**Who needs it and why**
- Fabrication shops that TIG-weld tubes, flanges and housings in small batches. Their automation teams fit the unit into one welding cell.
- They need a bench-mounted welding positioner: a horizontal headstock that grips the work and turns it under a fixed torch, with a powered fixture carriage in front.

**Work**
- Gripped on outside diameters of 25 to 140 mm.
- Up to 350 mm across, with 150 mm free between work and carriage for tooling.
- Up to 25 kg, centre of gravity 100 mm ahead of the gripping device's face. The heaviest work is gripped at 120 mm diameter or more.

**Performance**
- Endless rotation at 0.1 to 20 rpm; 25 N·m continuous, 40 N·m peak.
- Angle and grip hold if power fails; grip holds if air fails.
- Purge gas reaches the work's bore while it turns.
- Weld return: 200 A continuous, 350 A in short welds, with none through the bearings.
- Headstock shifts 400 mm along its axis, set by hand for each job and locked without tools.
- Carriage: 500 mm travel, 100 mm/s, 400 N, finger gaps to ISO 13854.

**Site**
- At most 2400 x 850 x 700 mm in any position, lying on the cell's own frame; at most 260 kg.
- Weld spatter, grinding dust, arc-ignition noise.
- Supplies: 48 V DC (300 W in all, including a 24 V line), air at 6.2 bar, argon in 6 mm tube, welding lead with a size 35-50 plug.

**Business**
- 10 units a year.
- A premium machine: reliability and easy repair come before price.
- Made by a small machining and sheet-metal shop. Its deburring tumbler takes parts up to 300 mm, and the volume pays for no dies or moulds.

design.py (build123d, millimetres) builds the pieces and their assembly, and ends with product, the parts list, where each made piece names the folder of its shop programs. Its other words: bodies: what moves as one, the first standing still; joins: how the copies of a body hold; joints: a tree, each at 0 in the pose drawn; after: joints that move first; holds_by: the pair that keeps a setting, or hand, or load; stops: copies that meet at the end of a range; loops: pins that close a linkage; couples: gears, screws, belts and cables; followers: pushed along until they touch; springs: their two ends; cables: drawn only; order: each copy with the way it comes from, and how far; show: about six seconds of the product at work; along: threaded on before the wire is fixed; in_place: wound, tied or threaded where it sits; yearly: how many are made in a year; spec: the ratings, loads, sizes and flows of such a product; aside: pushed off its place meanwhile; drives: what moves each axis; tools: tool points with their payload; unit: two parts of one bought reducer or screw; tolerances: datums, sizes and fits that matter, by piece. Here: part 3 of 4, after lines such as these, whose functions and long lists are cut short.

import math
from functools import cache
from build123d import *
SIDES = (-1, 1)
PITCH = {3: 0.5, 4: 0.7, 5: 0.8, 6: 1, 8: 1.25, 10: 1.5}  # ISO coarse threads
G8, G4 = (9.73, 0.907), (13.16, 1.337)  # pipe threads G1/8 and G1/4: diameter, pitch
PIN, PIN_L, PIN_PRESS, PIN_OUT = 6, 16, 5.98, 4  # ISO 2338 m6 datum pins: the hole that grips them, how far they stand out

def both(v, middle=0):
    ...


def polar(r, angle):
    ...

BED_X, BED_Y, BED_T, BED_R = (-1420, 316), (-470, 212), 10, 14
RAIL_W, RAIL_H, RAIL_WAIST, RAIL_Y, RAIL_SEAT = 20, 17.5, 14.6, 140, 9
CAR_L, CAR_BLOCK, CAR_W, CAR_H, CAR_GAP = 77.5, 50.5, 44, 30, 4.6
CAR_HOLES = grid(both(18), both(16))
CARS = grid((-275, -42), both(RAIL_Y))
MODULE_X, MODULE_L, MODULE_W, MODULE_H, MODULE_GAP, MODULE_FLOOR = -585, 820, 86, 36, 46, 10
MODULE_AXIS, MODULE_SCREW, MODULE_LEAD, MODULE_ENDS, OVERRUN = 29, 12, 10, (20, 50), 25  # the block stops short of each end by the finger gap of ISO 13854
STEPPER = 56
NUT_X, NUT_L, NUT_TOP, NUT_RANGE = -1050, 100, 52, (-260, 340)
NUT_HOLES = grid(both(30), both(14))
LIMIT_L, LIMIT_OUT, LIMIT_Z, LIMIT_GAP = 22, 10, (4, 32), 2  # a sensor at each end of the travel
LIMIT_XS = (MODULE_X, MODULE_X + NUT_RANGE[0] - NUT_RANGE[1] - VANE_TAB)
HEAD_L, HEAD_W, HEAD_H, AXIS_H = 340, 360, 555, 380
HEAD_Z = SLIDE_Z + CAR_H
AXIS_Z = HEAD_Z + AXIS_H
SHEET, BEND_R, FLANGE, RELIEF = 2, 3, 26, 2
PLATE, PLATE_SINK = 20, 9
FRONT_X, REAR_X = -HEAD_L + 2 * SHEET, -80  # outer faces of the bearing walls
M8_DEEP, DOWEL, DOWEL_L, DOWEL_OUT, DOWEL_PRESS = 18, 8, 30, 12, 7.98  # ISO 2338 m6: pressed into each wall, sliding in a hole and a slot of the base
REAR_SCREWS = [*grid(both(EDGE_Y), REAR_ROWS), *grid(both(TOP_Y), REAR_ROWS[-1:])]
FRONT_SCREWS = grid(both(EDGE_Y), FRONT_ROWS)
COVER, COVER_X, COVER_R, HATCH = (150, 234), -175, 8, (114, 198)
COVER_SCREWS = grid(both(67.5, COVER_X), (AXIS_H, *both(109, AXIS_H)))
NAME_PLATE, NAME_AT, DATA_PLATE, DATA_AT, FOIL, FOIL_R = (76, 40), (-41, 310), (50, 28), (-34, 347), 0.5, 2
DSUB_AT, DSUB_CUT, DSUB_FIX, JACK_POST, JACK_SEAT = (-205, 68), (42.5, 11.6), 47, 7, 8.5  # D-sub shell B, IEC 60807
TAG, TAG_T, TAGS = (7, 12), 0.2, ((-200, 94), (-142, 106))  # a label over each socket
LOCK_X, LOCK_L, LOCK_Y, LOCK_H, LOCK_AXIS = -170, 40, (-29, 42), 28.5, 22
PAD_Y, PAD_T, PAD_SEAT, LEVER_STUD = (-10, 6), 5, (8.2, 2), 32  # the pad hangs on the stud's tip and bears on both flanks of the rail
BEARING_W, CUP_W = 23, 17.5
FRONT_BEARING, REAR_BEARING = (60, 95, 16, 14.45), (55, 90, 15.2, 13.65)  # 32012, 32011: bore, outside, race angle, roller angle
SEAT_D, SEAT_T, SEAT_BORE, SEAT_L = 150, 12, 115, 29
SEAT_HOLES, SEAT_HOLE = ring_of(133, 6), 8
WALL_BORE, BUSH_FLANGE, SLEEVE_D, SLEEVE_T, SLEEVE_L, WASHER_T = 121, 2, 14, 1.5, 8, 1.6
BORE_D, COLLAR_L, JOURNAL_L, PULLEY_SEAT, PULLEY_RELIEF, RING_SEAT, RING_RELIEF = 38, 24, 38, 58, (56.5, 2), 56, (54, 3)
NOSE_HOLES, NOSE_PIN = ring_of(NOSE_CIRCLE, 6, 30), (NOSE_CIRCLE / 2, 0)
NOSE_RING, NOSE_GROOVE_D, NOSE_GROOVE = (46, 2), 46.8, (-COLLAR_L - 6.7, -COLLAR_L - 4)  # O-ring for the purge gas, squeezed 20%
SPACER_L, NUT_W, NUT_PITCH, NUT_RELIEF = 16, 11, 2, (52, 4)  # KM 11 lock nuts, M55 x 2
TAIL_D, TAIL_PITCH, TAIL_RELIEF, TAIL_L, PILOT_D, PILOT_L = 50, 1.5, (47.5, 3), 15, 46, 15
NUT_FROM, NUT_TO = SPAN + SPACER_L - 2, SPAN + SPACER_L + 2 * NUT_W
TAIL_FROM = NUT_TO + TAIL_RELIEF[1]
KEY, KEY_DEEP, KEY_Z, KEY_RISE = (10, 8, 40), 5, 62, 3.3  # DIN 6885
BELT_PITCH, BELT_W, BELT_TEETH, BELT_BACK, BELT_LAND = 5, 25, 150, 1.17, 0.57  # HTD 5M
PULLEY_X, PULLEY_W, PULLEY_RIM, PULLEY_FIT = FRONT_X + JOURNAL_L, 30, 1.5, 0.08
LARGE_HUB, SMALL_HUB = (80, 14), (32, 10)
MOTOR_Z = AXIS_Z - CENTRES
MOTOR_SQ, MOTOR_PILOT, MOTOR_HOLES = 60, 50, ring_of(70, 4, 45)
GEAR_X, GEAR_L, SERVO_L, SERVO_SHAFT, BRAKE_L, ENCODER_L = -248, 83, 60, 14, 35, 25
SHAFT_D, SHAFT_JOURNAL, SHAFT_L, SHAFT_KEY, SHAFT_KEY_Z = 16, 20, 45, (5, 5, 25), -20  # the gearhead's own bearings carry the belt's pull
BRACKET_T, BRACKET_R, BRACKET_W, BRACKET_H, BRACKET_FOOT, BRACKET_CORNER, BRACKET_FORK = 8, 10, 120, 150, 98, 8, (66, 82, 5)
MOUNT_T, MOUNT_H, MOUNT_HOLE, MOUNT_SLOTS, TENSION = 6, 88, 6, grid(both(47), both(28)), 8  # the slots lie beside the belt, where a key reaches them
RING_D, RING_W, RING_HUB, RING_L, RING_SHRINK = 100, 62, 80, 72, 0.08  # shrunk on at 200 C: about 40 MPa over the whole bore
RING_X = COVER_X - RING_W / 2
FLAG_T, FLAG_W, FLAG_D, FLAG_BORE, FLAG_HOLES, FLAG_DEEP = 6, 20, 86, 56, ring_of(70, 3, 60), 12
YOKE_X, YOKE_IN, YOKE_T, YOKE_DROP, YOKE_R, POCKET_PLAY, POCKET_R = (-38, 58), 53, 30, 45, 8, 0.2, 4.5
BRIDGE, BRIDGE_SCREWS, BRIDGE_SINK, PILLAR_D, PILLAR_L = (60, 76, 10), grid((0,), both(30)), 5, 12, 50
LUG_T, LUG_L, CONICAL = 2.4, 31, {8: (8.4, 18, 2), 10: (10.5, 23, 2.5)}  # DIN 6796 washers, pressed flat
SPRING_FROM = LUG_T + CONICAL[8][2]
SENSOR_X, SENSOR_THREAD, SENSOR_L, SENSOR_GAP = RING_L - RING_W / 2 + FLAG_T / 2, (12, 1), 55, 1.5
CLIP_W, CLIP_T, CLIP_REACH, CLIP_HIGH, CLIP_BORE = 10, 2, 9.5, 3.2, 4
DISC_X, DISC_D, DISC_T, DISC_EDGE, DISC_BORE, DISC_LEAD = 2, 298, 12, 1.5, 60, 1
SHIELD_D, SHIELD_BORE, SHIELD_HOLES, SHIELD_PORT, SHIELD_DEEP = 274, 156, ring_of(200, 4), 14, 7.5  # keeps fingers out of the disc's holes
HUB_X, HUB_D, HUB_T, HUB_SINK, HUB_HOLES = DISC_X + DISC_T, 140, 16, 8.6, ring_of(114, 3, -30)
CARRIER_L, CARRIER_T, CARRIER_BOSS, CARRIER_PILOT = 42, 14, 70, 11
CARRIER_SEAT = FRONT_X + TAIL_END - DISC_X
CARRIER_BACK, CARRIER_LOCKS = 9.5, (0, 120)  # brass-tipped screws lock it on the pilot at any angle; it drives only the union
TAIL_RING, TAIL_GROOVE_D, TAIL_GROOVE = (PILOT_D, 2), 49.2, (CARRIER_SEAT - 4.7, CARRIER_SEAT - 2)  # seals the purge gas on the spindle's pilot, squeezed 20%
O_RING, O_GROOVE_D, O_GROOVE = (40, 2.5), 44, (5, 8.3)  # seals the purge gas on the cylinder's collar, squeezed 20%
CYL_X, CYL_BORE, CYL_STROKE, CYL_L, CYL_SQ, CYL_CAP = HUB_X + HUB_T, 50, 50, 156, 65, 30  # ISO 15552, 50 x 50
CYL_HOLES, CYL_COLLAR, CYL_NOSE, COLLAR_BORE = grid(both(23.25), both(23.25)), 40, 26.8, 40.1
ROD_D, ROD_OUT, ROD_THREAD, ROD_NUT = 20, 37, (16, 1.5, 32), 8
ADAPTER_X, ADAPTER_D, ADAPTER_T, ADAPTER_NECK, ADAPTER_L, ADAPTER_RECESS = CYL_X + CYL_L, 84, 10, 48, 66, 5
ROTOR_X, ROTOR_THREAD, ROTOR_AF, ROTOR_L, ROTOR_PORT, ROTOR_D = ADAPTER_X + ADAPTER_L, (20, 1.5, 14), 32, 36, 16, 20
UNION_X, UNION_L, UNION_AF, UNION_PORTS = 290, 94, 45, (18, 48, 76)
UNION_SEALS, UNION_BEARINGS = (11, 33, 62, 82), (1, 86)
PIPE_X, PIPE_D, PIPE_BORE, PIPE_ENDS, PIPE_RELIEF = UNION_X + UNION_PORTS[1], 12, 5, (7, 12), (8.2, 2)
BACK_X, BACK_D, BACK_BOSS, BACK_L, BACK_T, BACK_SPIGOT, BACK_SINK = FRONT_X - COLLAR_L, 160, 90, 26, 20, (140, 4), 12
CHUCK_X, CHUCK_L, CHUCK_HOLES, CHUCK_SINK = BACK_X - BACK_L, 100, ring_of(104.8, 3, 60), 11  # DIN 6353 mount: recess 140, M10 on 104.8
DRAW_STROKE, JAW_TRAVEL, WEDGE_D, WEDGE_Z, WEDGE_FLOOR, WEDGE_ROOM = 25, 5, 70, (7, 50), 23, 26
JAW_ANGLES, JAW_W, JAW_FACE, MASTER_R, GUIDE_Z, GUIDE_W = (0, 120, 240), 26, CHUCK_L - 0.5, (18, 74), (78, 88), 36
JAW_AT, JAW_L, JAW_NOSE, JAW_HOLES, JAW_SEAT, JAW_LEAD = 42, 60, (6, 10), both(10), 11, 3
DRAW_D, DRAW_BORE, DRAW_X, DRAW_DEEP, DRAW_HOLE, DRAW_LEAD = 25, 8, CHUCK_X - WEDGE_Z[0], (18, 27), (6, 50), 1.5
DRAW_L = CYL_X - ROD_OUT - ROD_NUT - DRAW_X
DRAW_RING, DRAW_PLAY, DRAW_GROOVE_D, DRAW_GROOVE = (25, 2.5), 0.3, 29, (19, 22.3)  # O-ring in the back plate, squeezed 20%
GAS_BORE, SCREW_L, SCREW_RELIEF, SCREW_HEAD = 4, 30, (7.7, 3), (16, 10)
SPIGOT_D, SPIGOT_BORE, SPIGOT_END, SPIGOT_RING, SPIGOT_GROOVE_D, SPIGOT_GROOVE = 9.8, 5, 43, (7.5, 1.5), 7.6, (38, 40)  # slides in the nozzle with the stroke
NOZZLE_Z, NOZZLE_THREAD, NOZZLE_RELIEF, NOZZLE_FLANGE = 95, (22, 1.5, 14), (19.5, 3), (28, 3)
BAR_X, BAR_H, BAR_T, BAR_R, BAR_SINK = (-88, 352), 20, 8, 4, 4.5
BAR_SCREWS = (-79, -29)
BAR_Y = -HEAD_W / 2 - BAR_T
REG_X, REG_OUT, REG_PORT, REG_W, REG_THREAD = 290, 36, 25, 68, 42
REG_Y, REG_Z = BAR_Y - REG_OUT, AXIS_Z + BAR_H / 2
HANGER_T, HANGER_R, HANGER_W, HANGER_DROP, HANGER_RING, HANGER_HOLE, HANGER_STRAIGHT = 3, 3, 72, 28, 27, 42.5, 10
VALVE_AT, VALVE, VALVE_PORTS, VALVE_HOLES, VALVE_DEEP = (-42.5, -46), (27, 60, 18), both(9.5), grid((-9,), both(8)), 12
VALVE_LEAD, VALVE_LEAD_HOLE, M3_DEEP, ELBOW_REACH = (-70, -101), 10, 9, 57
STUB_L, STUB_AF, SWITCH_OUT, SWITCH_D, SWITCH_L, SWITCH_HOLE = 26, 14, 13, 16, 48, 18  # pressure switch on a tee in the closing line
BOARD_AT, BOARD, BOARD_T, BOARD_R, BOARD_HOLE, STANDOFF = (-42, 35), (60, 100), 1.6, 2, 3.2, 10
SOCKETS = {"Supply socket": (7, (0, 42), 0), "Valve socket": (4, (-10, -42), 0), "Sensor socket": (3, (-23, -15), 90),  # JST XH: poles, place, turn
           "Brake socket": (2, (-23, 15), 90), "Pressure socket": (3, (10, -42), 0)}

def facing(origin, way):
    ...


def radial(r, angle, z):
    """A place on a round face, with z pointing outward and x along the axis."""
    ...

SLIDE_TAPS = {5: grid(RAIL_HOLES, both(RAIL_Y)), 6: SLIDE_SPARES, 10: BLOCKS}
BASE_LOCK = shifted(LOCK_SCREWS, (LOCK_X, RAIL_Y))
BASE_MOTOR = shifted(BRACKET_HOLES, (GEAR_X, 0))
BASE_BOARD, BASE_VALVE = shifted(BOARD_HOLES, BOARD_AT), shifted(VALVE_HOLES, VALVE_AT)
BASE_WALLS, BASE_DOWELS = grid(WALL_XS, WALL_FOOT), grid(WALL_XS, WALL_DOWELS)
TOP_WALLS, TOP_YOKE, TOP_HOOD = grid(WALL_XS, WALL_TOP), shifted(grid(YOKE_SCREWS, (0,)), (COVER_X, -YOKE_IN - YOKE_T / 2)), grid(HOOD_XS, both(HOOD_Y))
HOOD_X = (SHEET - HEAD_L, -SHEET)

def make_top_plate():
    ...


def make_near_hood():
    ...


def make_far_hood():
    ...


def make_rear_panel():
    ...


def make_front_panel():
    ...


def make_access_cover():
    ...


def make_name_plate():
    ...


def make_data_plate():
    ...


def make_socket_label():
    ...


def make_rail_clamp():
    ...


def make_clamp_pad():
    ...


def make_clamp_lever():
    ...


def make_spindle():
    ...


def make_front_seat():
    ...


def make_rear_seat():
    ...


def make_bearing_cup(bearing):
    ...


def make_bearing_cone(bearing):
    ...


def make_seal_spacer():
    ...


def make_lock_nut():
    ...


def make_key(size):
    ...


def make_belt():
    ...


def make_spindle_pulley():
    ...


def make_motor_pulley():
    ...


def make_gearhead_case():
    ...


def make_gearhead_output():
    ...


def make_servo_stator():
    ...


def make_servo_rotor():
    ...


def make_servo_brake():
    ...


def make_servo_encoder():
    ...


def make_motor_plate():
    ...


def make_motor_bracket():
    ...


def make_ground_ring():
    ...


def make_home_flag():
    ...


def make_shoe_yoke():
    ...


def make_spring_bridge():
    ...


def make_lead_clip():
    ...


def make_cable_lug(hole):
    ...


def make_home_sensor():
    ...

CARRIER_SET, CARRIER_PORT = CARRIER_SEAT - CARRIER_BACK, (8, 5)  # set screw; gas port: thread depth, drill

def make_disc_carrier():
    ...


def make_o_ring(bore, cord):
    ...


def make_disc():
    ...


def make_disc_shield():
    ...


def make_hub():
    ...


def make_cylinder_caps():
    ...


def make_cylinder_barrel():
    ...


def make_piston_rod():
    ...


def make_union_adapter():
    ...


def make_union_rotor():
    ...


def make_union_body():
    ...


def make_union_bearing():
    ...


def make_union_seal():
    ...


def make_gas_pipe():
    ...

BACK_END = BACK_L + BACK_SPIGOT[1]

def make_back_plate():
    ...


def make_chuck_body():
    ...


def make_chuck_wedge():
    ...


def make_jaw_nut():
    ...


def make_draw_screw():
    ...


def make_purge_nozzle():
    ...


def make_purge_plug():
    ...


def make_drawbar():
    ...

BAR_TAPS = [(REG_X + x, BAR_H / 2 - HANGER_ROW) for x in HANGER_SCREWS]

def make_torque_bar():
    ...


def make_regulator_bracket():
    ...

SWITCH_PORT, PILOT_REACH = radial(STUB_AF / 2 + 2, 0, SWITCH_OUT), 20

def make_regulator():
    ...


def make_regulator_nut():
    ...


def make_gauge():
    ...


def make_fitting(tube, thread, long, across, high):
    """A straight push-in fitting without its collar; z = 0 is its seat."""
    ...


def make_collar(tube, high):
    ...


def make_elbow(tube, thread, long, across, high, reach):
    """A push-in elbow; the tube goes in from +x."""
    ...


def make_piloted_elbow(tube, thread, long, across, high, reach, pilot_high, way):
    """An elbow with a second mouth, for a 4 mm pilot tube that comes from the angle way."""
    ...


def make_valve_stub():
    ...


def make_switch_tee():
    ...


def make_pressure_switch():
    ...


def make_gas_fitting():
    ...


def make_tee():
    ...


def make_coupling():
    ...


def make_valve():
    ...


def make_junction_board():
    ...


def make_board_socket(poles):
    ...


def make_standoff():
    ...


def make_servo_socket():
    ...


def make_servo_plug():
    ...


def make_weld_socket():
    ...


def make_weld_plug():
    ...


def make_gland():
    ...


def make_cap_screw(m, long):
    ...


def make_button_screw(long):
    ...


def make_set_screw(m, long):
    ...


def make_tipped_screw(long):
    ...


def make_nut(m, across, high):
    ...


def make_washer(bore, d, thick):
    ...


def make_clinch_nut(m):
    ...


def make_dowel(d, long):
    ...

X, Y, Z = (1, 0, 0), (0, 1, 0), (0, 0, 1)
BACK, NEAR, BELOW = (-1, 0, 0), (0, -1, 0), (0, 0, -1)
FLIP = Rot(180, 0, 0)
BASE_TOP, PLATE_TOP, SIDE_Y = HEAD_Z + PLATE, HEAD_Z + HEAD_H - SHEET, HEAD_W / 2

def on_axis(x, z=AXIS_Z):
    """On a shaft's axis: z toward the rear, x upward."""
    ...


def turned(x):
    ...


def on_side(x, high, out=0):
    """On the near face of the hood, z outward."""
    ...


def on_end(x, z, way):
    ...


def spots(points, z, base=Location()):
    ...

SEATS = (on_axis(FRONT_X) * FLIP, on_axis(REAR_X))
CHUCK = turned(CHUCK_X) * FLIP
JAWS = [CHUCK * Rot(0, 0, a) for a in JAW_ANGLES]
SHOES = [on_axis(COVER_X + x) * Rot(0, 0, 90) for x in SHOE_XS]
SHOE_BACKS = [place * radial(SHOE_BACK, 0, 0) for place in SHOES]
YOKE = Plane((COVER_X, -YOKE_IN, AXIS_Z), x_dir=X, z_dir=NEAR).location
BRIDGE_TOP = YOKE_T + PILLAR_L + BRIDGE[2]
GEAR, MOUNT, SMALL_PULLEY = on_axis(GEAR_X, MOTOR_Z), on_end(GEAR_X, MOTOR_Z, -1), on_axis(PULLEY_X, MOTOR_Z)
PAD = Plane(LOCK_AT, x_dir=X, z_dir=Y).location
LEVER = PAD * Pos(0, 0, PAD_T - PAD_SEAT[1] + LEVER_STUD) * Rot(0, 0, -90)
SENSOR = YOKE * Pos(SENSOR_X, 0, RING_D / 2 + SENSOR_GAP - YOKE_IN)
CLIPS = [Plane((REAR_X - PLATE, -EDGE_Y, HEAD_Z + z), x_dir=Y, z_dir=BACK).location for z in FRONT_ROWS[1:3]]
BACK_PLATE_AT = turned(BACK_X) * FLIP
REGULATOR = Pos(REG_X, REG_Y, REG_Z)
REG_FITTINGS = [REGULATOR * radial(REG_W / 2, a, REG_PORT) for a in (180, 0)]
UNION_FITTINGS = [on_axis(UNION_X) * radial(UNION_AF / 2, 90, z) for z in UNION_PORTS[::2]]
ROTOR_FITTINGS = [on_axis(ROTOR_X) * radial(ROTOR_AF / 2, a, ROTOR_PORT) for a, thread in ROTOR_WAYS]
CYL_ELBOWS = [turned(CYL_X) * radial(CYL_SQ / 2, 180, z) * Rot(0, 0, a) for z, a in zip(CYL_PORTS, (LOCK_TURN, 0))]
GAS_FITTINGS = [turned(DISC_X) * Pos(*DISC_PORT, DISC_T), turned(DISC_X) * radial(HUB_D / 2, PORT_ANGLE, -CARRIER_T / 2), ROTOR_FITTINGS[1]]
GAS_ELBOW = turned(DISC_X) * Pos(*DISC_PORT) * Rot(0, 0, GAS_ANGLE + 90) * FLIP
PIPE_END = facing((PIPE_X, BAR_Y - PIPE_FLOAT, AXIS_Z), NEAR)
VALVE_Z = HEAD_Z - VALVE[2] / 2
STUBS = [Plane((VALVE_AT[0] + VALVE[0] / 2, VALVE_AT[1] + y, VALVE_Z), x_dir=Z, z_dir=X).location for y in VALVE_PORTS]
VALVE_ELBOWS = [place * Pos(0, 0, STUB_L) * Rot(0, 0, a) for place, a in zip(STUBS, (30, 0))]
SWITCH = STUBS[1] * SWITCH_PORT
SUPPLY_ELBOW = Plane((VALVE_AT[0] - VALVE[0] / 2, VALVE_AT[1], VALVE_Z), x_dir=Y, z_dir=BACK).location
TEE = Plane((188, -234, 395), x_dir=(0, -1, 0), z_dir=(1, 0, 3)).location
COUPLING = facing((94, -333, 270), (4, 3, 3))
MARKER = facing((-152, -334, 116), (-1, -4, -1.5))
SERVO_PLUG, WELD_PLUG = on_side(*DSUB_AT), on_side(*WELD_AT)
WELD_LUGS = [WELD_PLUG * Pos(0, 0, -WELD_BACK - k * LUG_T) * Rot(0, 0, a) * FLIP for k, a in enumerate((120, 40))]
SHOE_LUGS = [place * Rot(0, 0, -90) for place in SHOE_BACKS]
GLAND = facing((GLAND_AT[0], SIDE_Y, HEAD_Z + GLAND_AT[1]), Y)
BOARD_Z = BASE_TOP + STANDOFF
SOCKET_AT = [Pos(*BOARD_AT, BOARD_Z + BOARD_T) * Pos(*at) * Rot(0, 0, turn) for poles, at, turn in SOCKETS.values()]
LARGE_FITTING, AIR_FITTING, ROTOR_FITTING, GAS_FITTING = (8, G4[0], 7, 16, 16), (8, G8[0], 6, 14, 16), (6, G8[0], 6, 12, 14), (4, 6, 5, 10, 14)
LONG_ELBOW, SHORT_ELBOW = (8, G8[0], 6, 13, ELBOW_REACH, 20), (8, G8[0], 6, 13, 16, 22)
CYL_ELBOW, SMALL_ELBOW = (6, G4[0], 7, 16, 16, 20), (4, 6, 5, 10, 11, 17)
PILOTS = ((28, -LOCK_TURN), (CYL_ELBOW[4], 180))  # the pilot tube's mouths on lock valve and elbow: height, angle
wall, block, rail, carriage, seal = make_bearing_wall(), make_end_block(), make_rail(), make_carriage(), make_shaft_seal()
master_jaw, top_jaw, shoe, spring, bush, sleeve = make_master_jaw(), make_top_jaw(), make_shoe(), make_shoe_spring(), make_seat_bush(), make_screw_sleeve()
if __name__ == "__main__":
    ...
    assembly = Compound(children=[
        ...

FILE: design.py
        *[p * FLIP * make_cap_screw(8, 25) for p in spots(BASE_WALLS, HEAD_Z + PLATE_SINK)],  # Wall screw
        *[p * make_dowel(DOWEL, DOWEL_L) for p in spots(BASE_DOWELS, BASE_TOP - DOWEL_OUT)],  # Dowel
        Pos(0, 0, PLATE_TOP - PLATE) * make_top_plate(),  # Top plate-1
        *[p * make_cap_screw(8, 25) for p in spots(TOP_WALLS, PLATE_TOP - PLATE_SINK)],  # Top screw
        Pos(LOCK_X, RAIL_Y, HEAD_Z) * make_rail_clamp(),  # Rail clamp-1
        *[p * make_cap_screw(6, 20) for p in spots(BASE_LOCK, BASE_TOP - PLATE_SINK)],  # Clamp screw
        PAD * make_clamp_pad(),  # Clamp pad-1
        LEVER * make_clamp_lever(),  # Clamp lever-1
        SEATS[0] * make_front_seat(),  # Front seat-1
        SEATS[1] * make_rear_seat(),  # Rear seat-1
        *[seat * bush for seat in SEATS],  # Seat bush
        *[p * sleeve for seat in SEATS for p in spots(SEAT_HOLES, SEAT_T, seat)],  # Screw sleeve
        *[p * make_washer(6.4, 12, WASHER_T) for seat in SEATS for p in spots(SEAT_HOLES, SEAT_T + SLEEVE_T, seat)],  # Seat washer
        *[p * make_cap_screw(6, 30) for seat in SEATS for p in spots(SEAT_HOLES, SEAT_T + SLEEVE_T + WASHER_T, seat)],  # Seat screw
        SEATS[0] * Pos(0, 0, -BEARING_W) * make_bearing_cup(FRONT_BEARING),  # Front cup-1
        SEATS[0] * Pos(0, 0, -BEARING_W) * make_bearing_cone(FRONT_BEARING),  # Front cone-1
        SEATS[1] * Pos(0, 0, -BEARING_W) * make_bearing_cup(REAR_BEARING),  # Rear cup-1
        SEATS[1] * Pos(0, 0, -BEARING_W) * make_bearing_cone(REAR_BEARING),  # Rear cone-1
        *[seat * Pos(0, 0, SEAT_T) * FLIP * seal for seat in SEATS],  # Shaft seal
        turned(FRONT_X) * make_spindle(),  # Spindle-1
        turned(REAR_X) * make_seal_spacer(),  # Seal spacer-1
        *[turned(REAR_X + SPACER_L + NUT_W) * side * make_lock_nut() for side in (FLIP, Rot(0, 0, 45))],  # Lock nut
        turned(FRONT_X) * radial(PULLEY_SEAT / 2 - KEY_DEEP, 0, KEY_Z) * make_key(KEY),  # Spindle key-1
        turned(PULLEY_X) * make_spindle_pulley(),  # Spindle pulley-1
        turned(RING_X) * make_ground_ring(),  # Ground ring-1
        turned(PULLEY_X) * radial(LARGE_HUB[0] / 2, 0, PULLEY_W + LARGE_HUB[1] / 2) * make_set_screw(8, 8),  # Key screw-1
        turned(RING_X + RING_L) * make_home_flag(),  # Home flag-1
        *[p * make_cap_screw(4, 16) for p in spots(FLAG_HOLES, RING_L + FLAG_T, turned(RING_X))],  # Flag screw
        Pos(GEAR_X, 0, BASE_TOP) * make_motor_bracket(),  # Motor bracket-1
        *[p * make_cap_screw(8, 20) for p in spots(BASE_MOTOR, BASE_TOP + BRACKET_T)],  # Bracket screw
        GEAR * make_gearhead_case(),  # Gearhead case-1
        GEAR * make_gearhead_output(),  # Gearhead output-1
        GEAR * Pos(0, 0, GEAR_L) * make_servo_stator(),  # Servo stator-1
        GEAR * Pos(0, 0, GEAR_L) * make_servo_rotor(),  # Servo rotor-1
        GEAR * Pos(0, 0, GEAR_L + SERVO_L) * make_servo_brake(),  # Servo brake-1
        GEAR * Pos(0, 0, GEAR_L + SERVO_L + BRAKE_L) * make_servo_encoder(),  # Servo encoder-1
        MOUNT * make_motor_plate(),  # Motor plate-1
        *[p * make_cap_screw(5, 16) for p in spots(MOTOR_HOLES, MOUNT_T, MOUNT)],  # Gearhead screw
        *[p * make_washer(6.4, 12, WASHER_T) for p in spots(MOUNT_SLOTS, MOUNT_T, MOUNT)],  # Tension washer
        *[p * make_cap_screw(6, 16) for p in spots(MOUNT_SLOTS, MOUNT_T + WASHER_T, MOUNT)],  # Tension screw
        GEAR * radial(SHAFT_D / 2 - 3, 0, SHAFT_KEY_Z) * make_key(SHAFT_KEY),  # Motor key-1
        SMALL_PULLEY * make_motor_pulley(),  # Motor pulley-1
        SMALL_PULLEY * radial(SMALL_HUB[0] / 2, 0, PULLEY_W + SMALL_HUB[1] / 2) * make_set_screw(5, 6),  # Pulley screw-1
        SMALL_PULLEY * Pos(0, 0, (PULLEY_W - BELT_W) / 2) * make_belt(),  # Belt-1
        YOKE * make_shoe_yoke(),  # Shoe yoke-1
        *[p * make_cap_screw(8, 30) for p in spots(TOP_YOKE, PLATE_TOP - PLATE_SINK)],  # Yoke screw
        *[p * shoe for p in SHOES],  # Shoe
        *[p * make_cable_lug(8.4) for p in SHOE_LUGS],  # Shoe lug
        *[p * Pos(0, 0, LUG_T) * make_washer(*CONICAL[8]) for p in SHOE_BACKS],  # Shoe washer
        *[p * Pos(0, 0, SPRING_FROM) * make_cap_screw(8, 20) for p in SHOE_BACKS],  # Shoe screw
        *[p * Pos(0, 0, SPRING_FROM) * spring for p in SHOE_BACKS],  # Shoe spring
        *[p * make_washer(6.4, PILLAR_D, PILLAR_L) for p in spots(BRIDGE_SCREWS, YOKE_T, YOKE)],  # Bridge spacer
        YOKE * Pos(0, 0, BRIDGE_TOP) * FLIP * make_spring_bridge(),  # Spring bridge-1
        *[p * make_cap_screw(6, 80) for p in spots(BRIDGE_SCREWS, BRIDGE_TOP, YOKE)],  # Bridge screw
        SENSOR * make_home_sensor(),  # Home sensor-1
        YOKE * Pos(SENSOR_X, 0, YOKE_T) * Rot(0, 0, 90) * make_nut(SENSOR_THREAD[0], 18, 6),  # Sensor nut-1
        *[p * make_lead_clip() for p in CLIPS],  # Lead clip
        *[p * Pos(0, 0, CLIP_T) * make_cap_screw(4, 10) for p in CLIPS],  # Clip screw
        Pos(*VALVE_AT, HEAD_Z) * make_valve(),  # Valve-1
        *[p * make_cap_screw(4, 20) for p in spots(BASE_VALVE, BASE_TOP - PLATE_SINK)],  # Valve screw
        STUBS[0] * make_valve_stub(),  # Valve stub-1
        STUBS[1] * make_switch_tee(),  # Switch tee-1
        SWITCH * make_pressure_switch(),  # Pressure switch-1
        *[p * make_elbow(*LONG_ELBOW) for p in VALVE_ELBOWS],  # Valve elbow
        SUPPLY_ELBOW * make_elbow(*SHORT_ELBOW),  # Supply elbow-1
        *[p * make_standoff() for p in spots(BASE_BOARD, BASE_TOP)],  # Standoff
        Pos(*BOARD_AT, BOARD_Z) * make_junction_board(),  # Junction board-1
        *[p * make_cap_screw(3, 6) for p in spots(BASE_BOARD, BOARD_Z + BOARD_T)],  # Board screw
        SOCKET_AT[0] * make_board_socket(SOCKETS["Supply socket"][0]),  # Supply socket-1
        SOCKET_AT[1] * make_board_socket(SOCKETS["Valve socket"][0]),  # Valve socket-1
        SOCKET_AT[2] * make_board_socket(SOCKETS["Sensor socket"][0]),  # Sensor socket-1
        SOCKET_AT[3] * make_board_socket(SOCKETS["Brake socket"][0]),  # Brake socket-1
        SOCKET_AT[4] * make_board_socket(SOCKETS["Pressure socket"][0]),  # Pressure socket-1
        Pos(0, 0, HEAD_Z) * make_near_hood(),  # Near hood-1
        Pos(0, 0, HEAD_Z) * make_far_hood(),  # Far hood-1
        *[p * make_button_screw(10) for p in spots(TOP_HOOD, PLATE_TOP + SHEET)],  # Hood screw
        on_end(-SHEET, HEAD_Z, 1) * make_rear_panel(),  # Rear panel-1
        *[p * FLIP * make_clinch_nut(4) for p in spots(REAR_SCREWS, 0, on_end(-2 * SHEET, HEAD_Z, 1))],  # Panel nut
        *[p * make_button_screw(8) for p in spots(REAR_SCREWS, 0, on_end(0, HEAD_Z, 1))],  # Rear screw
        on_end(HOOD_X[0], HEAD_Z, -1) * make_front_panel(),  # Front panel-1
        *[p * make_button_screw(12) for p in spots(FRONT_SCREWS, 0, on_end(-HEAD_L, HEAD_Z, -1))],  # Front screw
        on_side(COVER_X, AXIS_H) * make_access_cover(),  # Access cover-1
        *[on_side(x, z, -SHEET) * FLIP * make_clinch_nut(4) for x, z in COVER_SCREWS],  # Cover nut
        *[on_side(x, z, SHEET) * make_button_screw(8) for x, z in COVER_SCREWS],  # Cover screw
        on_side(*NAME_AT) * make_name_plate(),  # Name plate-1

        on_side(*DATA_AT) * make_data_plate(),  # Data plate-1
        *[on_side(*at) * make_socket_label() for at in TAGS],  # Socket label
        SERVO_PLUG * make_servo_socket(),  # Servo socket-1
        SERVO_PLUG * make_servo_plug(),  # Servo plug-1
        *[SERVO_PLUG * Pos(x, 0, JACK_SEAT) * make_cap_screw(3, 6) for x in both(DSUB_FIX / 2)],  # Jack screw
        *[SERVO_PLUG * Pos(x, 0, -SHEET) * FLIP * Rot(0, 0, 90) * make_nut(3, 5.5, 2.4) for x in both(DSUB_FIX / 2)],  # Socket nut
        WELD_PLUG * make_weld_socket(),  # Weld socket-1
        WELD_PLUG * make_weld_plug(),  # Weld plug-1
        WELD_PLUG * Pos(0, 0, -SHEET) * FLIP * make_nut(22, 27, 6),  # Weld socket nut-1
        *[p * make_cable_lug(10.5) for p in WELD_LUGS],  # Weld lug
        WELD_LUGS[1] * Pos(0, 0, LUG_T) * make_washer(*CONICAL[10]),  # Lug washer-1
        WELD_LUGS[1] * Pos(0, 0, LUG_T + CONICAL[10][2]) * make_cap_screw(10, 20),  # Lug screw-1
        MARKER * Pos(0, 0, -6) * make_washer(12.2, 13.4, 12),  # Cable marker-1
        GLAND * make_gland(),  # Gland-1
        GLAND * Pos(0, 0, -SHEET) * FLIP * make_nut(16, 22, 5),  # Gland nut-1
        turned(DISC_X) * make_disc_carrier(),  # Disc carrier-1
        *[turned(DISC_X) * radial((PILOT_D - 0.02) / 2, a, CARRIER_SET) * make_tipped_screw(12) for a in CARRIER_LOCKS],  # Carrier screw
        turned(DISC_X + sum(TAIL_GROOVE) / 2) * make_o_ring(*TAIL_RING),  # Tail seal-1
        turned(DISC_X + sum(O_GROOVE) / 2) * make_o_ring(*O_RING),  # Gas seal-1
        turned(DISC_X) * make_disc(),  # Disc-1
        turned(DISC_X - SHEET) * make_disc_shield(),  # Disc shield-1
        *[p * FLIP * make_button_screw(8) for p in spots(SHIELD_HOLES, -SHEET, turned(DISC_X))],  # Shield screw
        turned(HUB_X) * make_hub(),  # Hub-1
        *[p * make_cap_screw(6, 40) for p in spots(HUB_HOLES, HUB_T, turned(HUB_X))],  # Hub screw
        turned(CYL_X) * make_cylinder_caps(),  # Cylinder caps-1
        turned(CYL_X) * make_cylinder_barrel(),  # Cylinder barrel-1
        turned(CYL_X) * make_piston_rod(),  # Piston rod-1
        *[p * FLIP * make_cap_screw(8, 20) for p in spots(CYL_HOLES, HUB_SINK, turned(HUB_X))],  # Cylinder screw
        CYL_ELBOWS[0] * make_piloted_elbow(*CYL_ELBOW, *PILOTS[0]),  # Lock valve-1
        CYL_ELBOWS[1] * make_piloted_elbow(*CYL_ELBOW, *PILOTS[1]),  # Cylinder elbow-1
        turned(DRAW_X + DRAW_L) * make_nut(16, 24, ROD_NUT),  # Rod nut-1
        turned(DRAW_X) * make_drawbar(),  # Drawbar-1
        BACK_PLATE_AT * make_back_plate(),  # Back plate-1
        *[p * make_cap_screw(6, 30) for p in spots(NOSE_HOLES, BACK_END - BACK_SINK, BACK_PLATE_AT)],  # Nose screw
        BACK_PLATE_AT * Pos(*NOSE_PIN, -PIN_L / 2) * make_dowel(PIN, PIN_L),  # Nose pin-1
        turned(FRONT_X + sum(NOSE_GROOVE) / 2) * make_o_ring(*NOSE_RING),  # Nose seal-1
        BACK_PLATE_AT * Pos(0, 0, sum(DRAW_GROOVE) / 2) * make_o_ring(*DRAW_RING),  # Drawbar seal-1
        CHUCK * make_chuck_body(),  # Chuck body-1
        CHUCK * make_chuck_wedge(),  # Chuck wedge-1
        *[p * master_jaw for p in JAWS],  # Master jaw
        *[p * make_cap_screw(10, 100) for p in spots(CHUCK_HOLES, CHUCK_L - CHUCK_SINK, CHUCK)],  # Chuck screw
        CHUCK * Pos(0, 0, WEDGE_FLOOR) * make_draw_screw(),  # Draw screw-1
        CHUCK * Pos(0, 0, WEDGE_FLOOR + sum(SPIGOT_GROOVE) / 2) * make_o_ring(*SPIGOT_RING),  # Spigot seal-1
        CHUCK * Pos(0, 0, NOZZLE_Z) * make_purge_nozzle(),  # Purge nozzle-1
        CHUCK * Pos(0, 0, NOZZLE_Z + NOZZLE_FLANGE[1]) * make_purge_plug(),  # Purge plug-1
        *[p * Pos(JAW_AT, 0) * make_jaw_nut() for p in JAWS],  # Jaw nut
        *[p * Pos(JAW_AT, 0, JAW_FACE) * top_jaw for p in JAWS],  # Top jaw
        *[p * Pos(JAW_AT + r, 0, JAW_FACE + JAW_SEAT) * make_cap_screw(8, 20) for p in JAWS for r in JAW_HOLES],  # Jaw screw
        turned(ADAPTER_X) * make_union_adapter(),  # Union adapter-1
        *[p * make_washer(8.4, 16, WASHER_T) for p in spots(CYL_HOLES, ADAPTER_T, turned(ADAPTER_X))],  # Adapter washer
        *[p * make_cap_screw(8, 25) for p in spots(CYL_HOLES, ADAPTER_T + WASHER_T, turned(ADAPTER_X))],  # Adapter screw
        on_axis(ROTOR_X) * make_union_rotor(),  # Union rotor-1
        on_axis(UNION_X) * make_union_body(),  # Union body-1
        *[on_axis(UNION_X + z) * make_union_bearing() for z in UNION_BEARINGS],  # Union bearing
        *[on_axis(UNION_X + z) * make_union_seal() for z in UNION_SEALS],  # Union seal
        *[p * make_fitting(*AIR_FITTING) for p in UNION_FITTINGS],  # Union fitting
        *[p * make_collar(8, AIR_FITTING[4]) for p in UNION_FITTINGS],  # Union collar
        *[p * make_fitting(*ROTOR_FITTING) for p in ROTOR_FITTINGS[::2]],  # Rotor fitting
        *[p * make_collar(6, ROTOR_FITTING[4]) for p in ROTOR_FITTINGS[::2]],  # Rotor collar
        *[p * make_fitting(*GAS_FITTING) for p in GAS_FITTINGS],  # Purge fitting
        *[p * make_collar(4, GAS_FITTING[4]) for p in GAS_FITTINGS[:2]],  # Purge collar
        GAS_FITTINGS[2] * make_collar(4, GAS_FITTING[4]),  # Red collar-1
        GAS_ELBOW * make_elbow(*SMALL_ELBOW),  # Purge elbow-1
        facing((PIPE_X, -UNION_AF / 2, AXIS_Z), NEAR) * make_gas_pipe(),  # Gas pipe-1
        on_side(0, AXIS_H) * make_torque_bar(),  # Torque bar-1
        *[on_side(x, AXIS_H, -SHEET) * FLIP * make_clinch_nut(5) for x in BAR_SCREWS],  # Bar nut
        *[on_side(x, AXIS_H, BAR_T - BAR_SINK) * make_cap_screw(5, 8) for x in BAR_SCREWS],  # Bar screw
        PIPE_END * make_gas_fitting(),  # Gas fitting-1
        Pos(REG_X, BAR_Y, REG_Z) * make_regulator_bracket(),  # Regulator bracket-1
        *[on_side(x, AXIS_H + z, BAR_T + HANGER_T) * make_cap_screw(5, 10) for x, z in BAR_TAPS],  # Regulator screw
        REGULATOR * make_regulator(),  # Regulator-1
        REGULATOR * Pos(0, 0, -HANGER_T) * FLIP * make_regulator_nut(),  # Regulator nut-1
        REGULATOR * radial(24, 90, REG_PORT) * make_gauge(),  # Gauge-1
        REGULATOR * radial(24, 270, REG_PORT) * make_set_screw(G8[0], 7),  # Port plug-1
        *[p * make_fitting(*LARGE_FITTING) for p in REG_FITTINGS],  # Regulator fitting
        *[p * make_collar(8, LARGE_FITTING[4]) for p in REG_FITTINGS],  # Regulator collar
        TEE * make_tee(),  # Tee-1
        COUPLING * make_coupling(),  # Coupling-1
    ])


def thread(male, d, pitch, start, end):
    return {"male": male, "d": d, "pitch": pitch, "from": list(start), "to": list(end)}


def axial(male, d, pitch, z0, z1):
    return thread(male, d, pitch, (0, 0, z0), (0, 0, z1))


def port(place, d, pitch, deep):
    return thread(False, d, pitch, place.position, (place * Pos(0, 0, -deep)).position)


def taps(points, z, m, deep):
    return [thread(False, m, PITCH[m], (x, y, z), (x, y, z - deep)) for x, y in points]


def made(name, material, finish, **more):
    return {name: {"folder": name.lower().replace(" ", "_"), "material": material, "finish": finish, **more}}


def bought(name, what, material, finish, grams, *threads, **more):
    return {name: {"bought": what, "material": material, "finish": finish, "grams": grams, **({"threads": list(threads)} if threads else {}), **more}}


def standard(what, *names, finish="blackened steel"):
    return {name: {"bought": what, "finish": finish} for name in names}


def each(name, *numbers):
    """Copies by number: the first so many, or from one number to another."""
    first, last = numbers if len(numbers) > 1 else (1, numbers[0])
    return [f"{name}-{k}" for k in range(first, last + 1)]


def one(*names):
    return [f"{name}-1" for name in names]


def put(copies, way=None, travel=60):
    return {"put": [copies] if isinstance(copies, str) else copies, **({"from": list(way), "travel": travel} if way else {})}


def group(name, *steps):
    return {"group": name, "steps": list(steps)}


def seat_screws(first, way):
    """They bear on plastic sleeves, and take 4 N m."""
    return [put(each(name, first, first + 5), way, 40) for name in ("Screw sleeve", "Seat washer", "Seat screw")]


def outward(place):
    return tuple(Plane(place).z_dir)


def mouth(body, place, out, way=1, side=0):
    """Where a tube leaves (way 1) or enters (-1) a straight fitting, or with side an elbow of that height."""
    plane = Plane(place)
    at, along = (plane.from_local_coords((out, 0, side)), plane.x_dir) if side else (plane.from_local_coords((0, 0, out)), plane.z_dir)
    return [[body, tuple(at), tuple(along * way)]]


def clipped(place):
    plane = Plane(place)
    return [["head", tuple(plane.from_local_coords((CLIP_REACH, 0, CLIP_HIGH))), tuple(plane.y_dir)]]


def flow(medium, bar, inlet, outlet):
    return {"of": medium, "bar": bar, "in": (inlet * Pos(0, 0, 11)).position, "out": (outlet * Pos(0, 0, 11)).position, "bore": 2.5}


def via(body, *points):
    return [[body, p] for p in points]


def cable(d, finish, *runs):
    """Each point without a direction takes that from the point before it to the one after; on the bench it lies level."""
    points = [list(p) for run in runs for p in run]
    at = [Vector(p[1]) for p in points]
    for k, p in enumerate(points):
        if len(p) < 3:
            steps = [b - a for a, b in zip(at[max(k - 1, 0):], at[max(k - 1, 0) + 1:k + 2])]
            way = sum((s / s.length ** 2 for s in steps), Vector())
            p.append(tuple(Vector(way.X, way.Y, way.Z * (at[k].Z > ON_BED + 5)).normalized()))
    return {"d": d, "finish": finish, "through": points}


STEEL, ALUMINIUM, SHEET_STEEL, C45, STAINLESS = "mild steel S235", "aluminium 6061-T6", "steel DC01", "steel C45", "stainless steel 303"
PHENOLIC, BROWN = "phenolic laminate", "#7a4a26 plastic"
BLACK, BRIGHT, BLUE, PALE, GREY = "#1d1d1f paint", "zinc steel", "#2f86c8 plastic", "#e4e0b0 plastic", "#8c8c86 plastic"
GUIDE = "profile rail and carriage 20, standard, 880 long, 17.8 kN"
MODULE = "ball screw module 86 wide, 600 stroke, lead 10, with stepper motor 23 1.2 N m 48 V 2.8 A and two inductive limit sensors 4 mm"
SERVO = "servo motor 48 V 100 W 3000 rpm 0.32 N m with spring-applied brake 24 V 7 W 0.32 N m, encoder and 50:1 planetary gearbox with a 16 mm shaft for 1500 N radial"
CYLINDER = "ISO 15552 tie rod air cylinder 50 x 50, 1178 N at 6 bar"
POWER_CHUCK = "three-jaw wedge-hook power chuck 160, closed centre, piston stroke 25, jaw stroke 5, with T-nuts"
UNION = "rotary union, 3 passages G1/8, 10 bar"
DSUB = "D-sub 9W4 panel socket and hooded plug, 4 x 20 A and 5 signals"
DINSE = "welding cable socket and plug 35-50, 400 A"
PUSH_IN = "push-in stud fitting {} for {} mm tube, 10 bar".format
ELBOW = "push-in elbow {}, {} mm tube, 10 bar".format
SPINDLE_BODY = [*one("Spindle", "Front cone", "Rear cone", "Seal spacer", "Spindle key", "Spindle pulley", "Key screw", "Ground ring", "Home flag", "Disc carrier", "Tail seal", "Gas seal", "Disc", "Disc shield",
                     "Hub", "Cylinder caps", "Cylinder barrel", "Lock valve", "Cylinder elbow", "Back plate", "Nose pin", "Nose seal", "Drawbar seal", "Chuck body", "Purge nozzle", "Purge plug",
                     "Union adapter", "Union rotor", "Red collar", "Purge elbow"),
                *each("Lock nut", 2), *each("Carrier screw", 2), *each("Flag screw", 3), *each("Hub screw", 3), *each("Cylinder screw", 4), *each("Nose screw", 6), *each("Chuck screw", 3),
                *each("Adapter washer", 4), *each("Adapter screw", 4), *each("Shield screw", 4), *each("Rotor fitting", 2), *each("Rotor collar", 2), *each("Purge fitting", 3), *each("Purge collar", 2)]
HEAD_BODY = [*one("Base plate", "Top plate", "Rail clamp", "Clamp pad", "Front seat", "Rear seat", "Front cup", "Rear cup", "Motor bracket", "Motor plate", "Gearhead case", "Servo stator", "Servo brake",
                  "Servo encoder", "Belt", "Shoe yoke", "Spring bridge", "Home sensor", "Sensor nut", "Valve", "Valve stub", "Switch tee", "Pressure switch", "Supply elbow", "Junction board", *SOCKETS,
                  "Near hood", "Far hood", "Rear panel", "Front panel", "Access cover", "Name plate", "Data plate", "Servo socket", "Servo plug", "Weld socket", "Weld plug", "Weld socket nut",
                  "Lug washer", "Lug screw", "Cable marker", "Gland", "Gland nut", "Union body", "Gas pipe", "Torque bar", "Gas fitting", "Regulator bracket", "Regulator", "Regulator nut", "Gauge",
                  "Port plug", "Tee", "Coupling"),
             *[copy for name in ("Bearing wall", "Seat bush", "Shaft seal", "Yoke screw", "Shoe spring", "Bridge spacer", "Bridge screw", "Lead clip", "Clip screw", "Jack screw", "Valve screw",
                                 "Valve elbow", "Socket nut", "Socket label", "Weld lug", "Union bearing", "Union fitting", "Union collar", "Bar nut", "Bar screw", "Regulator screw",
                                 "Regulator fitting", "Regulator collar") for copy in each(name, 2)],
             *[copy for name in ("Carriage", "Dowel", "Clamp screw", "Bracket screw", "Gearhead screw", "Tension washer", "Tension screw", "Standoff", "Board screw", "Hood screw", "Union seal") for copy in each(name, 4)],
             *[copy for name in ("Screw sleeve", "Seat washer", "Seat screw", "Panel nut", "Rear screw") for copy in each(name, 12)],
             *each("Carriage screw", 16), *each("Wall screw", 8), *each("Top screw", 6), *each("Front screw", 10), *each("Cover nut", 6), *each("Cover screw", 6), *each("Datum pin", 11, 12)]
NEAR_NUTS, FAR_NUTS = ([f"Panel nut-{k + 1}" for k, (y, z) in enumerate(REAR_SCREWS) if y * side > 0] for side in SIDES)
NEAR_SCREWS, FAR_SCREWS = ([nut.replace("Panel nut", "Rear screw") for nut in nuts] for nuts in (NEAR_NUTS, FAR_NUTS))
COVERED_SCREWS = [f"Rail screw-{k}" for k, (x, y) in enumerate(SLIDE_TAPS[5], 1) if any(abs(x - car[0]) < CAR_L / 2 + 12 for car in CARS)]
FREE_SCREWS = [copy for copy in each("Rail screw", 30) if copy not in COVERED_SCREWS]
AXIS_AT, MOTOR_AT, SCREW_AT = (FRONT_X, 0, AXIS_Z), (GEAR_X, 0, MOTOR_Z), (MODULE_X, 0, BED_T + MODULE_AXIS)
ON_BED = BED_T + 4.2

# Supply, all from the welding supply's cabinet, whose stop button cuts the 48 V rails, the brake's release and the arc, and leaves the chuck as it is:
#   48 V, servo amplifier limited to 2 A, 3 A peak -> hooded plug -> power lead -> servo, three phases and the head's earth; 5 V, 0.2 A and the serial line -> same plug -> signal lead -> encoder
#   24 V, 0.6 A -> grey cable, gland -> supply socket -> junction board (fused at 1 A) -> the valve's two coils, 3 W each, pulsed, and the brake, 7 W, all three switched on the board;
#     -> home sensor and pressure switch, whose signals return in the grey cable. Spindle and arc run only while the pressure switch sees 5 bar in the closing line.
#   48 V, 2.8 A, stepper driver -> module cable -> stepper; 24 V and a limit signal -> a thin lead -> each limit sensor
#   weld return, 400 A: chuck, spindle, ground ring, shoes -> two sleeved 35 mm2 braids -> welding socket and plug
#   air, 6.2 bar: tee -> regulator -> valve -> union -> lock valve -> cylinder. The lock valve keeps the air in until pressure in the opening line pilots it.
#   purge gas: pipe -> union -> disc -> carrier -> drawbar -> draw screw -> nozzle -> the work's bore
# The lines end at the bench's edge, and the slack for the head's travel lies beyond it
CABLES = [
    cable(8, BLUE, mouth("head", REG_FITTINGS[0], 16), via("head", (215, -228, 453)), mouth("head", TEE, 24, -1), mouth("head", TEE, -24, -1),
          via("head", (166, -241, 338), (142, -255, 279), (122, -275, 213), (112, -300, 160), (113, -335, 106), (125, -385, 45)), via("bed", (20, -445, ON_BED), (-200, -462, ON_BED))),
    cable(6, "black rubber", mouth("head", TEE * radial(0, 0, 0), 19), via("head", (181, -285, 386), (157, -305, 350), (130, -312, 305)), mouth("head", COUPLING, 24, -1), mouth("head", COUPLING, -24, -1),
          via("head", (11, -368, 213), (-84, -388, 148), (-194, -402, 81)), via("bed", (-330, -415, ON_BED + 2), (-620, -455, ON_BED))),
    cable(8, BLUE, mouth("head", REG_FITTINGS[1], 16),
          via("head", (368, -226, 454), (386, -230, 428), (392, -236, 396), (389, -243, 355), (370, -250, 304), (330, -256, 252), (282, -260, 216), (220, -262, 190), (155, -262, 176), (90, -260, 177),
              (21, -255, 197), (-32, -248, 244), (-55, -240, 300), (-52, -228, 365), (-26, -214, 415), (4, -201, 443), (32, -184, 450), (60, -166, 434), (76, -148, 395), (78, -100, 322),
              (70, -45, 258), (55, -15, 166), (38, -2, 90), (24, 3, 54), (-4, 5, VALVE_Z)), [["head", (-40, 4, VALVE_Z), BACK]], mouth("head", SUPPLY_ELBOW, SHORT_ELBOW[5] - 2, -1, SHORT_ELBOW[4])),
    cable(8, BLUE, mouth("head", VALVE_ELBOWS[1], LONG_ELBOW[5] - 2, 1, ELBOW_REACH),
          via("head", (57, -45, 114), (58, -79, 195), (60, -137, 276), (64, -172, 334), (77, -173, 373), (108, -166, 404), (166, -166, 440), (209, -154, 463), (261, -135, 470), (308, -112, 459), (345, -88, 443)),
          mouth("head", UNION_FITTINGS[1], 16, -1)),
    cable(8, BLUE, mouth("head", VALVE_ELBOWS[0], LONG_ELBOW[5] - 2, 1, ELBOW_REACH),
          via("head", (61, -135, 130), (75, -189, 172), (105, -230, 190), (150, -241, 192), (190, -227, 192), (230, -199, 209), (262, -174, 251), (290, -156, 330), (304, -126, 390), (308, -85, 424)),
          mouth("head", UNION_FITTINGS[0], 16, -1)),
    cable(6, "black rubber", mouth("head", PIPE_END, 20), via("head", (336, -249, 418), (332, -297, 384), (326, -333, 340), (320, -354, 296), (319, -361, 258), (321, -358, 210), (315, -365, 110)),
          via("bed", (220, -420, ON_BED + 3), (60, -464, ON_BED))),
    cable(4, PALE, mouth("spindle", GAS_FITTINGS[0], 14), via("spindle", (60, -78, 524), (95, -80, 504), (130, -77, 486), (162, -71, 482), (195, -62, 491), (225, -45, 501), (251, -22, 496)),
          mouth("spindle", GAS_FITTINGS[2], 14, -1)),
    cable(4, PALE, mouth("spindle", GAS_ELBOW, SMALL_ELBOW[5] - 1, 1, SMALL_ELBOW[4]), via("spindle", (turned(DISC_X) * Pos(*polar(122, 48), -10)).position), mouth("spindle", GAS_FITTINGS[1], 15, -1)),
    cable(6, BLUE, mouth("spindle", CYL_ELBOWS[0], CYL_ELBOW[5] - 2, 1, CYL_ELBOW[4]), via("spindle", (120, 44, 400), (190, 58, 415), (240, 66, 429)), mouth("spindle", ROTOR_FITTINGS[2], 14, -1)),
    cable(6, BLUE, mouth("spindle", CYL_ELBOWS[1], CYL_ELBOW[5] - 2, 1, CYL_ELBOW[4]), via("spindle", (218, 14, 380), (247, 3, 372)), mouth("spindle", ROTOR_FITTINGS[0], 14, -1)),
    cable(4, BLUE, *[mouth("spindle", place * radial(0, angle, high), PILOT_REACH - 2, way) for place, (high, angle), way in zip(CYL_ELBOWS, PILOTS, (1, -1))]),
    cable(7, GREY, mouth("head", SERVO_PLUG, 60), via("head", (-203, -279, 112), (-200, -323, 91), (-203, -373, 58)), via("bed", (-270, -432, ON_BED), (-480, -464, ON_BED))),
    cable(12, "black rubber", mouth("head", WELD_PLUG, 108), mouth("head", MARKER, -7), mouth("head", MARKER, 7), via("head", (-175, -380, 94)), via("bed", (-245, -440, 42), (-340, -460, ON_BED + 2))),
    cable(6, GREY, via("bed", (-230, -464, ON_BED), (-177, -394, ON_BED), (-139, -317, ON_BED)),
          via("head", (-66, -245, 34), (27, -202, 66), (93, -144, 78), (117, -73, 77), (98, 5, 73), (74, 68, 77), (45, 113, 78), (20, 165, 74), (-14, 208, 62), (-44, 256, 54), (-58, 286, 84), (-50, 252, 111)),  # over the end blocks
          mouth("head", GLAND, 25, -1), mouth("head", GLAND, -8, -1), via("head", (-43, 135, 120), (-42, 101, 123)), mouth("head", SOCKET_AT[0], 10, -1)),
    cable(4, "black rubber", mouth("head", SOCKET_AT[1], 10), via("head", (-56, -28, 114), (-67, -82, 104)), [["head", (*VALVE_LEAD, BASE_TOP), BELOW], ["head", (*VALVE_LEAD, HEAD_Z + 5), BELOW],
                                                                                                             ["head", (VALVE_AT[0] - VALVE[0] / 2, VALVE_LEAD[1], VALVE_Z), X]]),
    cable(4, "black rubber", mouth("head", SENSOR, SENSOR_L), via("head", (-126, -138, 408), (-110, -155, 350)), clipped(CLIPS[1]), clipped(CLIPS[0]),
          via("head", (-108, -122, 142), (-92, -68, 134), (-70, -6, 126)), mouth("head", SOCKET_AT[2], 10, -1)),
    cable(4, "black rubber", [["head", (GEAR_X + GEAR_L + SERVO_L + BRAKE_L / 2, 8, MOTOR_Z + 36), Y]], via("head", (-82, 46, 196), (-68, 52, 145)), mouth("head", SOCKET_AT[3], 10, -1)),
    cable(3, "black rubber", mouth("head", SWITCH, SWITCH_L), via("head", (-24, -22, 118)), mouth("head", SOCKET_AT[4], 10, -1)),
    cable(7, "#d9731a plastic", mouth("head", SERVO_PLUG * Pos(-8, 0), -10, -1), via("head", (-200, -120, 140), (-150, -75, 205)), [["head", (GEAR_X + GEAR_L + 33, -12, MOTOR_Z + 37), Y]]),
    cable(5, "#2e8b4f plastic", mouth("head", SERVO_PLUG * Pos(8, 0), -10, -1), via("head", (-175, -122, 126), (-115, -80, 170), (-64, -50, 208)), [["head", (GEAR_X + GEAR_L + SERVO_L + BRAKE_L + 15, -10, MOTOR_Z + 35), Y]]),
    cable(8, "black rubber", mouth("shoe 1", SHOE_LUGS[0], LUG_L - 2, 1, 5.3), via("head", (-194, -116, 300), (-186, -138, 205)), mouth("head", WELD_LUGS[0], LUG_L - 2, -1, 5.3)),
    cable(8, "black rubber", mouth("shoe 2", SHOE_LUGS[1], LUG_L - 2, 1, 5.3), via("head", (-146, -110, 300), (-112, -132, 195)), mouth("head", WELD_LUGS[1], LUG_L - 2, -1, 5.3)),
    cable(6, "black rubber", [["bed", (MODULE_X + 14, STEPPER / 2, BED_T + 14), Y]], via("bed", (MODULE_X - 20, 64, 16), (-700, 60, ON_BED), (BED_X[0] + 5, 60, ON_BED))),
    *[cable(3, "black rubber", [["bed", (x - LIMIT_L, y, BED_T + 8), BACK]], via("bed", (x - 95, y, ON_BED - 2.5), (BED_X[0] + 5, y, ON_BED - 2.5))) for x, y in zip(LIMIT_XS, (-51, -47))],
]

product = {
    "name": "Precision welding positioner",
    "yearly": 10,
    "pieces": {
        **made("Bench plate", STEEL, "#3a3a3b paint"),
        **made("Slide plate", STEEL, "#444547 paint"),
        **made("End block", STEEL, "blackened steel"),
        **made("Fixture plate", ALUMINIUM, "aluminium"),
        **made("Limit vane", SHEET_STEEL, BRIGHT),
        **made("Base plate", ALUMINIUM, BLACK),
        **made("Bearing wall", ALUMINIUM, "aluminium"),
        **made("Top plate", ALUMINIUM, "aluminium"),
        **made("Near hood", SHEET_STEEL, BLACK),
        **made("Far hood", SHEET_STEEL, BLACK),
        **made("Rear panel", SHEET_STEEL, BLACK),
        **made("Front panel", SHEET_STEEL, BLACK),
        **made("Access cover", SHEET_STEEL, BLACK),
        **made("Name plate", "aluminium 5052-H32", "aluminium"),
        **made("Data plate", "aluminium 5052-H32", BLACK),
        **made("Rail clamp", C45, "blackened steel"),
        **made("Clamp pad", "phosphor bronze", "bronze"),
        **made("Front seat", C45, "blackened steel"),
        **made("Rear seat", C45, "blackened steel"),
        **made("Seat bush", PHENOLIC, BROWN),
        **made("Spindle", STAINLESS, "stainless steel", threads=[axial(True, REAR_BEARING[0], NUT_PITCH, NUT_FROM, NUT_TO), axial(True, TAIL_D, TAIL_PITCH, TAIL_FROM, TAIL_FROM + TAIL_L)]),
        **made("Seal spacer", C45, "ground steel"),
        **made("Motor bracket", STEEL, BRIGHT),
        **made("Motor plate", STEEL, BRIGHT),
        **made("Ground ring", "phosphor bronze", "bronze"),
        **made("Home flag", STEEL, BRIGHT),
        **made("Shoe", "copper", "copper"),
        **made("Shoe spring", "spring steel", "steel"),
        **made("Shoe yoke", PHENOLIC, BROWN),
        **made("Spring bridge", ALUMINIUM, "aluminium"),
        **made("Disc carrier", C45, "blackened steel", threads=[axial(False, TAIL_D, TAIL_PITCH, -CARRIER_L, CARRIER_SEAT - PILOT_L - 3)]),
        **made("Disc", STEEL, "steel"),
        **made("Disc shield", SHEET_STEEL, BLACK),
        **made("Hub", C45, "steel"),
        **made("Union adapter", PHENOLIC, "#4a382c plastic"),
        **made("Gas pipe", STAINLESS, "stainless steel"),
        **made("Drawbar", STAINLESS, "stainless steel", threads=[axial(False, *ROD_THREAD[:2], DRAW_L, DRAW_L - DRAW_DEEP[1]), axial(False, 10, PITCH[10], 0, DRAW_DEEP[0])]),
        **made("Draw screw", STAINLESS, "stainless steel", threads=[axial(True, 10, PITCH[10], -SCREW_L, -SCREW_RELIEF[1])]),
        **made("Purge nozzle", "brass C360", "brass", threads=[axial(True, *NOZZLE_THREAD[:2], -NOZZLE_THREAD[2], -NOZZLE_RELIEF[1])]),
        **made("Back plate", C45, "steel"),
        **made("Torque bar", STEEL, "#86604a paint"),
        **made("Regulator bracket", STEEL, "#4b4b48 paint"),
        **made("Junction board", "FR4", "green"),
        **bought("Rail", GUIDE, "bearing steel", "ground steel", 1945),
        **bought("Carriage", GUIDE, "bearing steel", "ground steel", 300, *taps(CAR_HOLES, CAR_H, 5, 6)),
        **bought("Module rail", MODULE, "aluminium", "aluminium", 5700),
        **bought("Module ball screw", MODULE, "bearing steel", "ground steel", 660),
        **bought("Module block", MODULE, "steel", "blackened steel", 1200, *taps(NUT_HOLES, NUT_TOP, 8, 14)),
        **bought("Stepper stator", MODULE, "steel", BLACK, 520),
        **bought("Stepper rotor", MODULE, "steel", "steel", 210),
        **bought("Limit sensor", MODULE, "PBT", "#a3161c plastic", 15),
        **bought("Clamp lever", "adjustable clamping lever M8 x 32, lever 63 mm, zinc", "zinc", BLACK, 83, axial(True, 8, PITCH[8], 0, -LEVER_STUD)),
        **bought("Front cup", "taper roller bearing 32012, 60 x 95 x 23", "bearing steel 100Cr6", "ground steel", 190),
        **bought("Front cone", "taper roller bearing 32012, 60 x 95 x 23", "bearing steel 100Cr6", "ground steel", 400),
        **bought("Rear cup", "taper roller bearing 32011, 55 x 90 x 23", "bearing steel 100Cr6", "ground steel", 180),
        **bought("Rear cone", "taper roller bearing 32011, 55 x 90 x 23", "bearing steel 100Cr6", "ground steel", 380),
        **bought("Shaft seal", "rotary shaft seal 80 x 100 x 10, type A, nbr", "rubber", "black rubber", 60),
        **bought("Lock nut", "slotted bearing lock nut KM 11, M55 x 2", "steel", "steel", 160, axial(False, REAR_BEARING[0], NUT_PITCH, 0, NUT_W)),
        **bought("Spindle key", "parallel key DIN6885 A 10 x 8 x 40, steel C45", C45, "steel", 24),
        **bought("Motor key", "parallel key DIN6885 A 5 x 5 x 25, steel C45", C45, "steel", 5),
        **bought("Spindle pulley", "timing pulley HTD 5M, 72 teeth, 25 mm belt, without flanges, bore 58, keyway", "aluminium 6061", "aluminium", 660,
                 port(radial(LARGE_HUB[0] / 2, 0, PULLEY_W + LARGE_HUB[1] / 2), 8, PITCH[8], 7.7)),
        **bought("Motor pulley", "timing pulley HTD 5M, 24 teeth, 25 mm belt, bore 16, keyway", "aluminium 6061", "aluminium", 85,
                 port(radial(SMALL_HUB[0] / 2, 0, PULLEY_W + SMALL_HUB[1] / 2), 5, PITCH[5], 5.7)),
        **bought("Belt", "timing belt round-tooth 5 mm, 25 wide, endless, 750 long, 150 teeth, steel cord", "TPU", "black rubber", 64, flexible=True),
        **bought("Gearhead case", SERVO, "steel", "aluminium", 800, *taps(MOTOR_HOLES, 12, 5, 12)),
        **bought("Gearhead output", SERVO, "steel", "ground steel", 420),
        **bought("Servo stator", SERVO, "steel", BLACK, 560),
        **bought("Servo brake", SERVO, "steel", BLACK, 400),
        **bought("Servo rotor", SERVO, "steel", "steel", 330),
        **bought("Servo encoder", SERVO, "PBT", "black plastic", 80),
        **bought("Shoe lug", "copper tube lug 35 mm2, M8", "copper", "tin", 14),
        **bought("Weld lug", "copper tube lug 35 mm2, M10", "copper", "tin", 16),
        **bought("Shoe washer", "conical spring washer DIN 6796 M8", "spring steel", BRIGHT, 3),
        **bought("Lug washer", "conical spring washer DIN 6796 M10", "spring steel", BRIGHT, 6),
        **bought("Bridge spacer", "aluminium round spacer for M6, 50 long, outside 12", "aluminium", "aluminium", 11),

        **bought("Screw sleeve", "insulating shoulder washer for M6, 8 long, glass-filled", "PA66 GF30", "black plastic", 0.4),
        **bought("Socket label", "self-adhesive label 7 x 12", "PET", "white plastic", 0.02),
        **bought("Cable marker", "cable marker sleeve for 12 mm cable", "PVC", "white plastic", 0.4),
        **bought("Lead clip", "nylon P-clip for 4 mm cable, M4", "PA6", "black plastic", 0.5),
        **bought("Home sensor", "inductive sensor M12 x 1, 4 mm, PNP 24 V", "brass", "nickel", 30, axial(True, *SENSOR_THREAD, 0, SENSOR_L)),
        **bought("Valve", "pneumatic solenoid valve 5/2, G1/8, 24 V DC 3 W, two coils, bistable, with throttle silencers", "aluminium", "black plastic", 160,
                 *[port(facing((VALVE[0] / 2, y, -VALVE[2] / 2), X), *G8, 8) for y in VALVE_PORTS], port(facing((-VALVE[0] / 2, 0, -VALVE[2] / 2), BACK), *G8, 8), *taps(VALVE_HOLES, 0, 4, VALVE_DEEP)),
        **bought("Valve stub", "extension G1/8 male and female, 26 long", "brass", "nickel", 28, axial(True, *G8, 0, -6), axial(False, *G8, STUB_L, STUB_L - 7)),
        **bought("Switch tee", "street tee G1/8, male on the run", "brass", "nickel", 33, axial(True, *G8, 0, -6), axial(False, *G8, STUB_L, STUB_L - 7), port(SWITCH_PORT, *G8, 7)),
        **bought("Pressure switch", "pressure switch G1/8, 1 to 10 bar, PNP 24 V", "brass", "nickel", 40, axial(True, *G8, 0, -6)),
        **bought("Valve elbow", ELBOW("G1/8 extended", 8), "PBT", "white plastic", 30, axial(True, *G8, 0, -6)),
        **bought("Supply elbow", ELBOW("G1/8", 8), "PBT", "white plastic", 14, axial(True, *G8, 0, -6)),
        **bought("Cylinder elbow", "push-in double banjo G1/4, 6 and 4 mm tube, 10 bar", "brass", "nickel", 26, axial(True, *G4, 0, -7)),
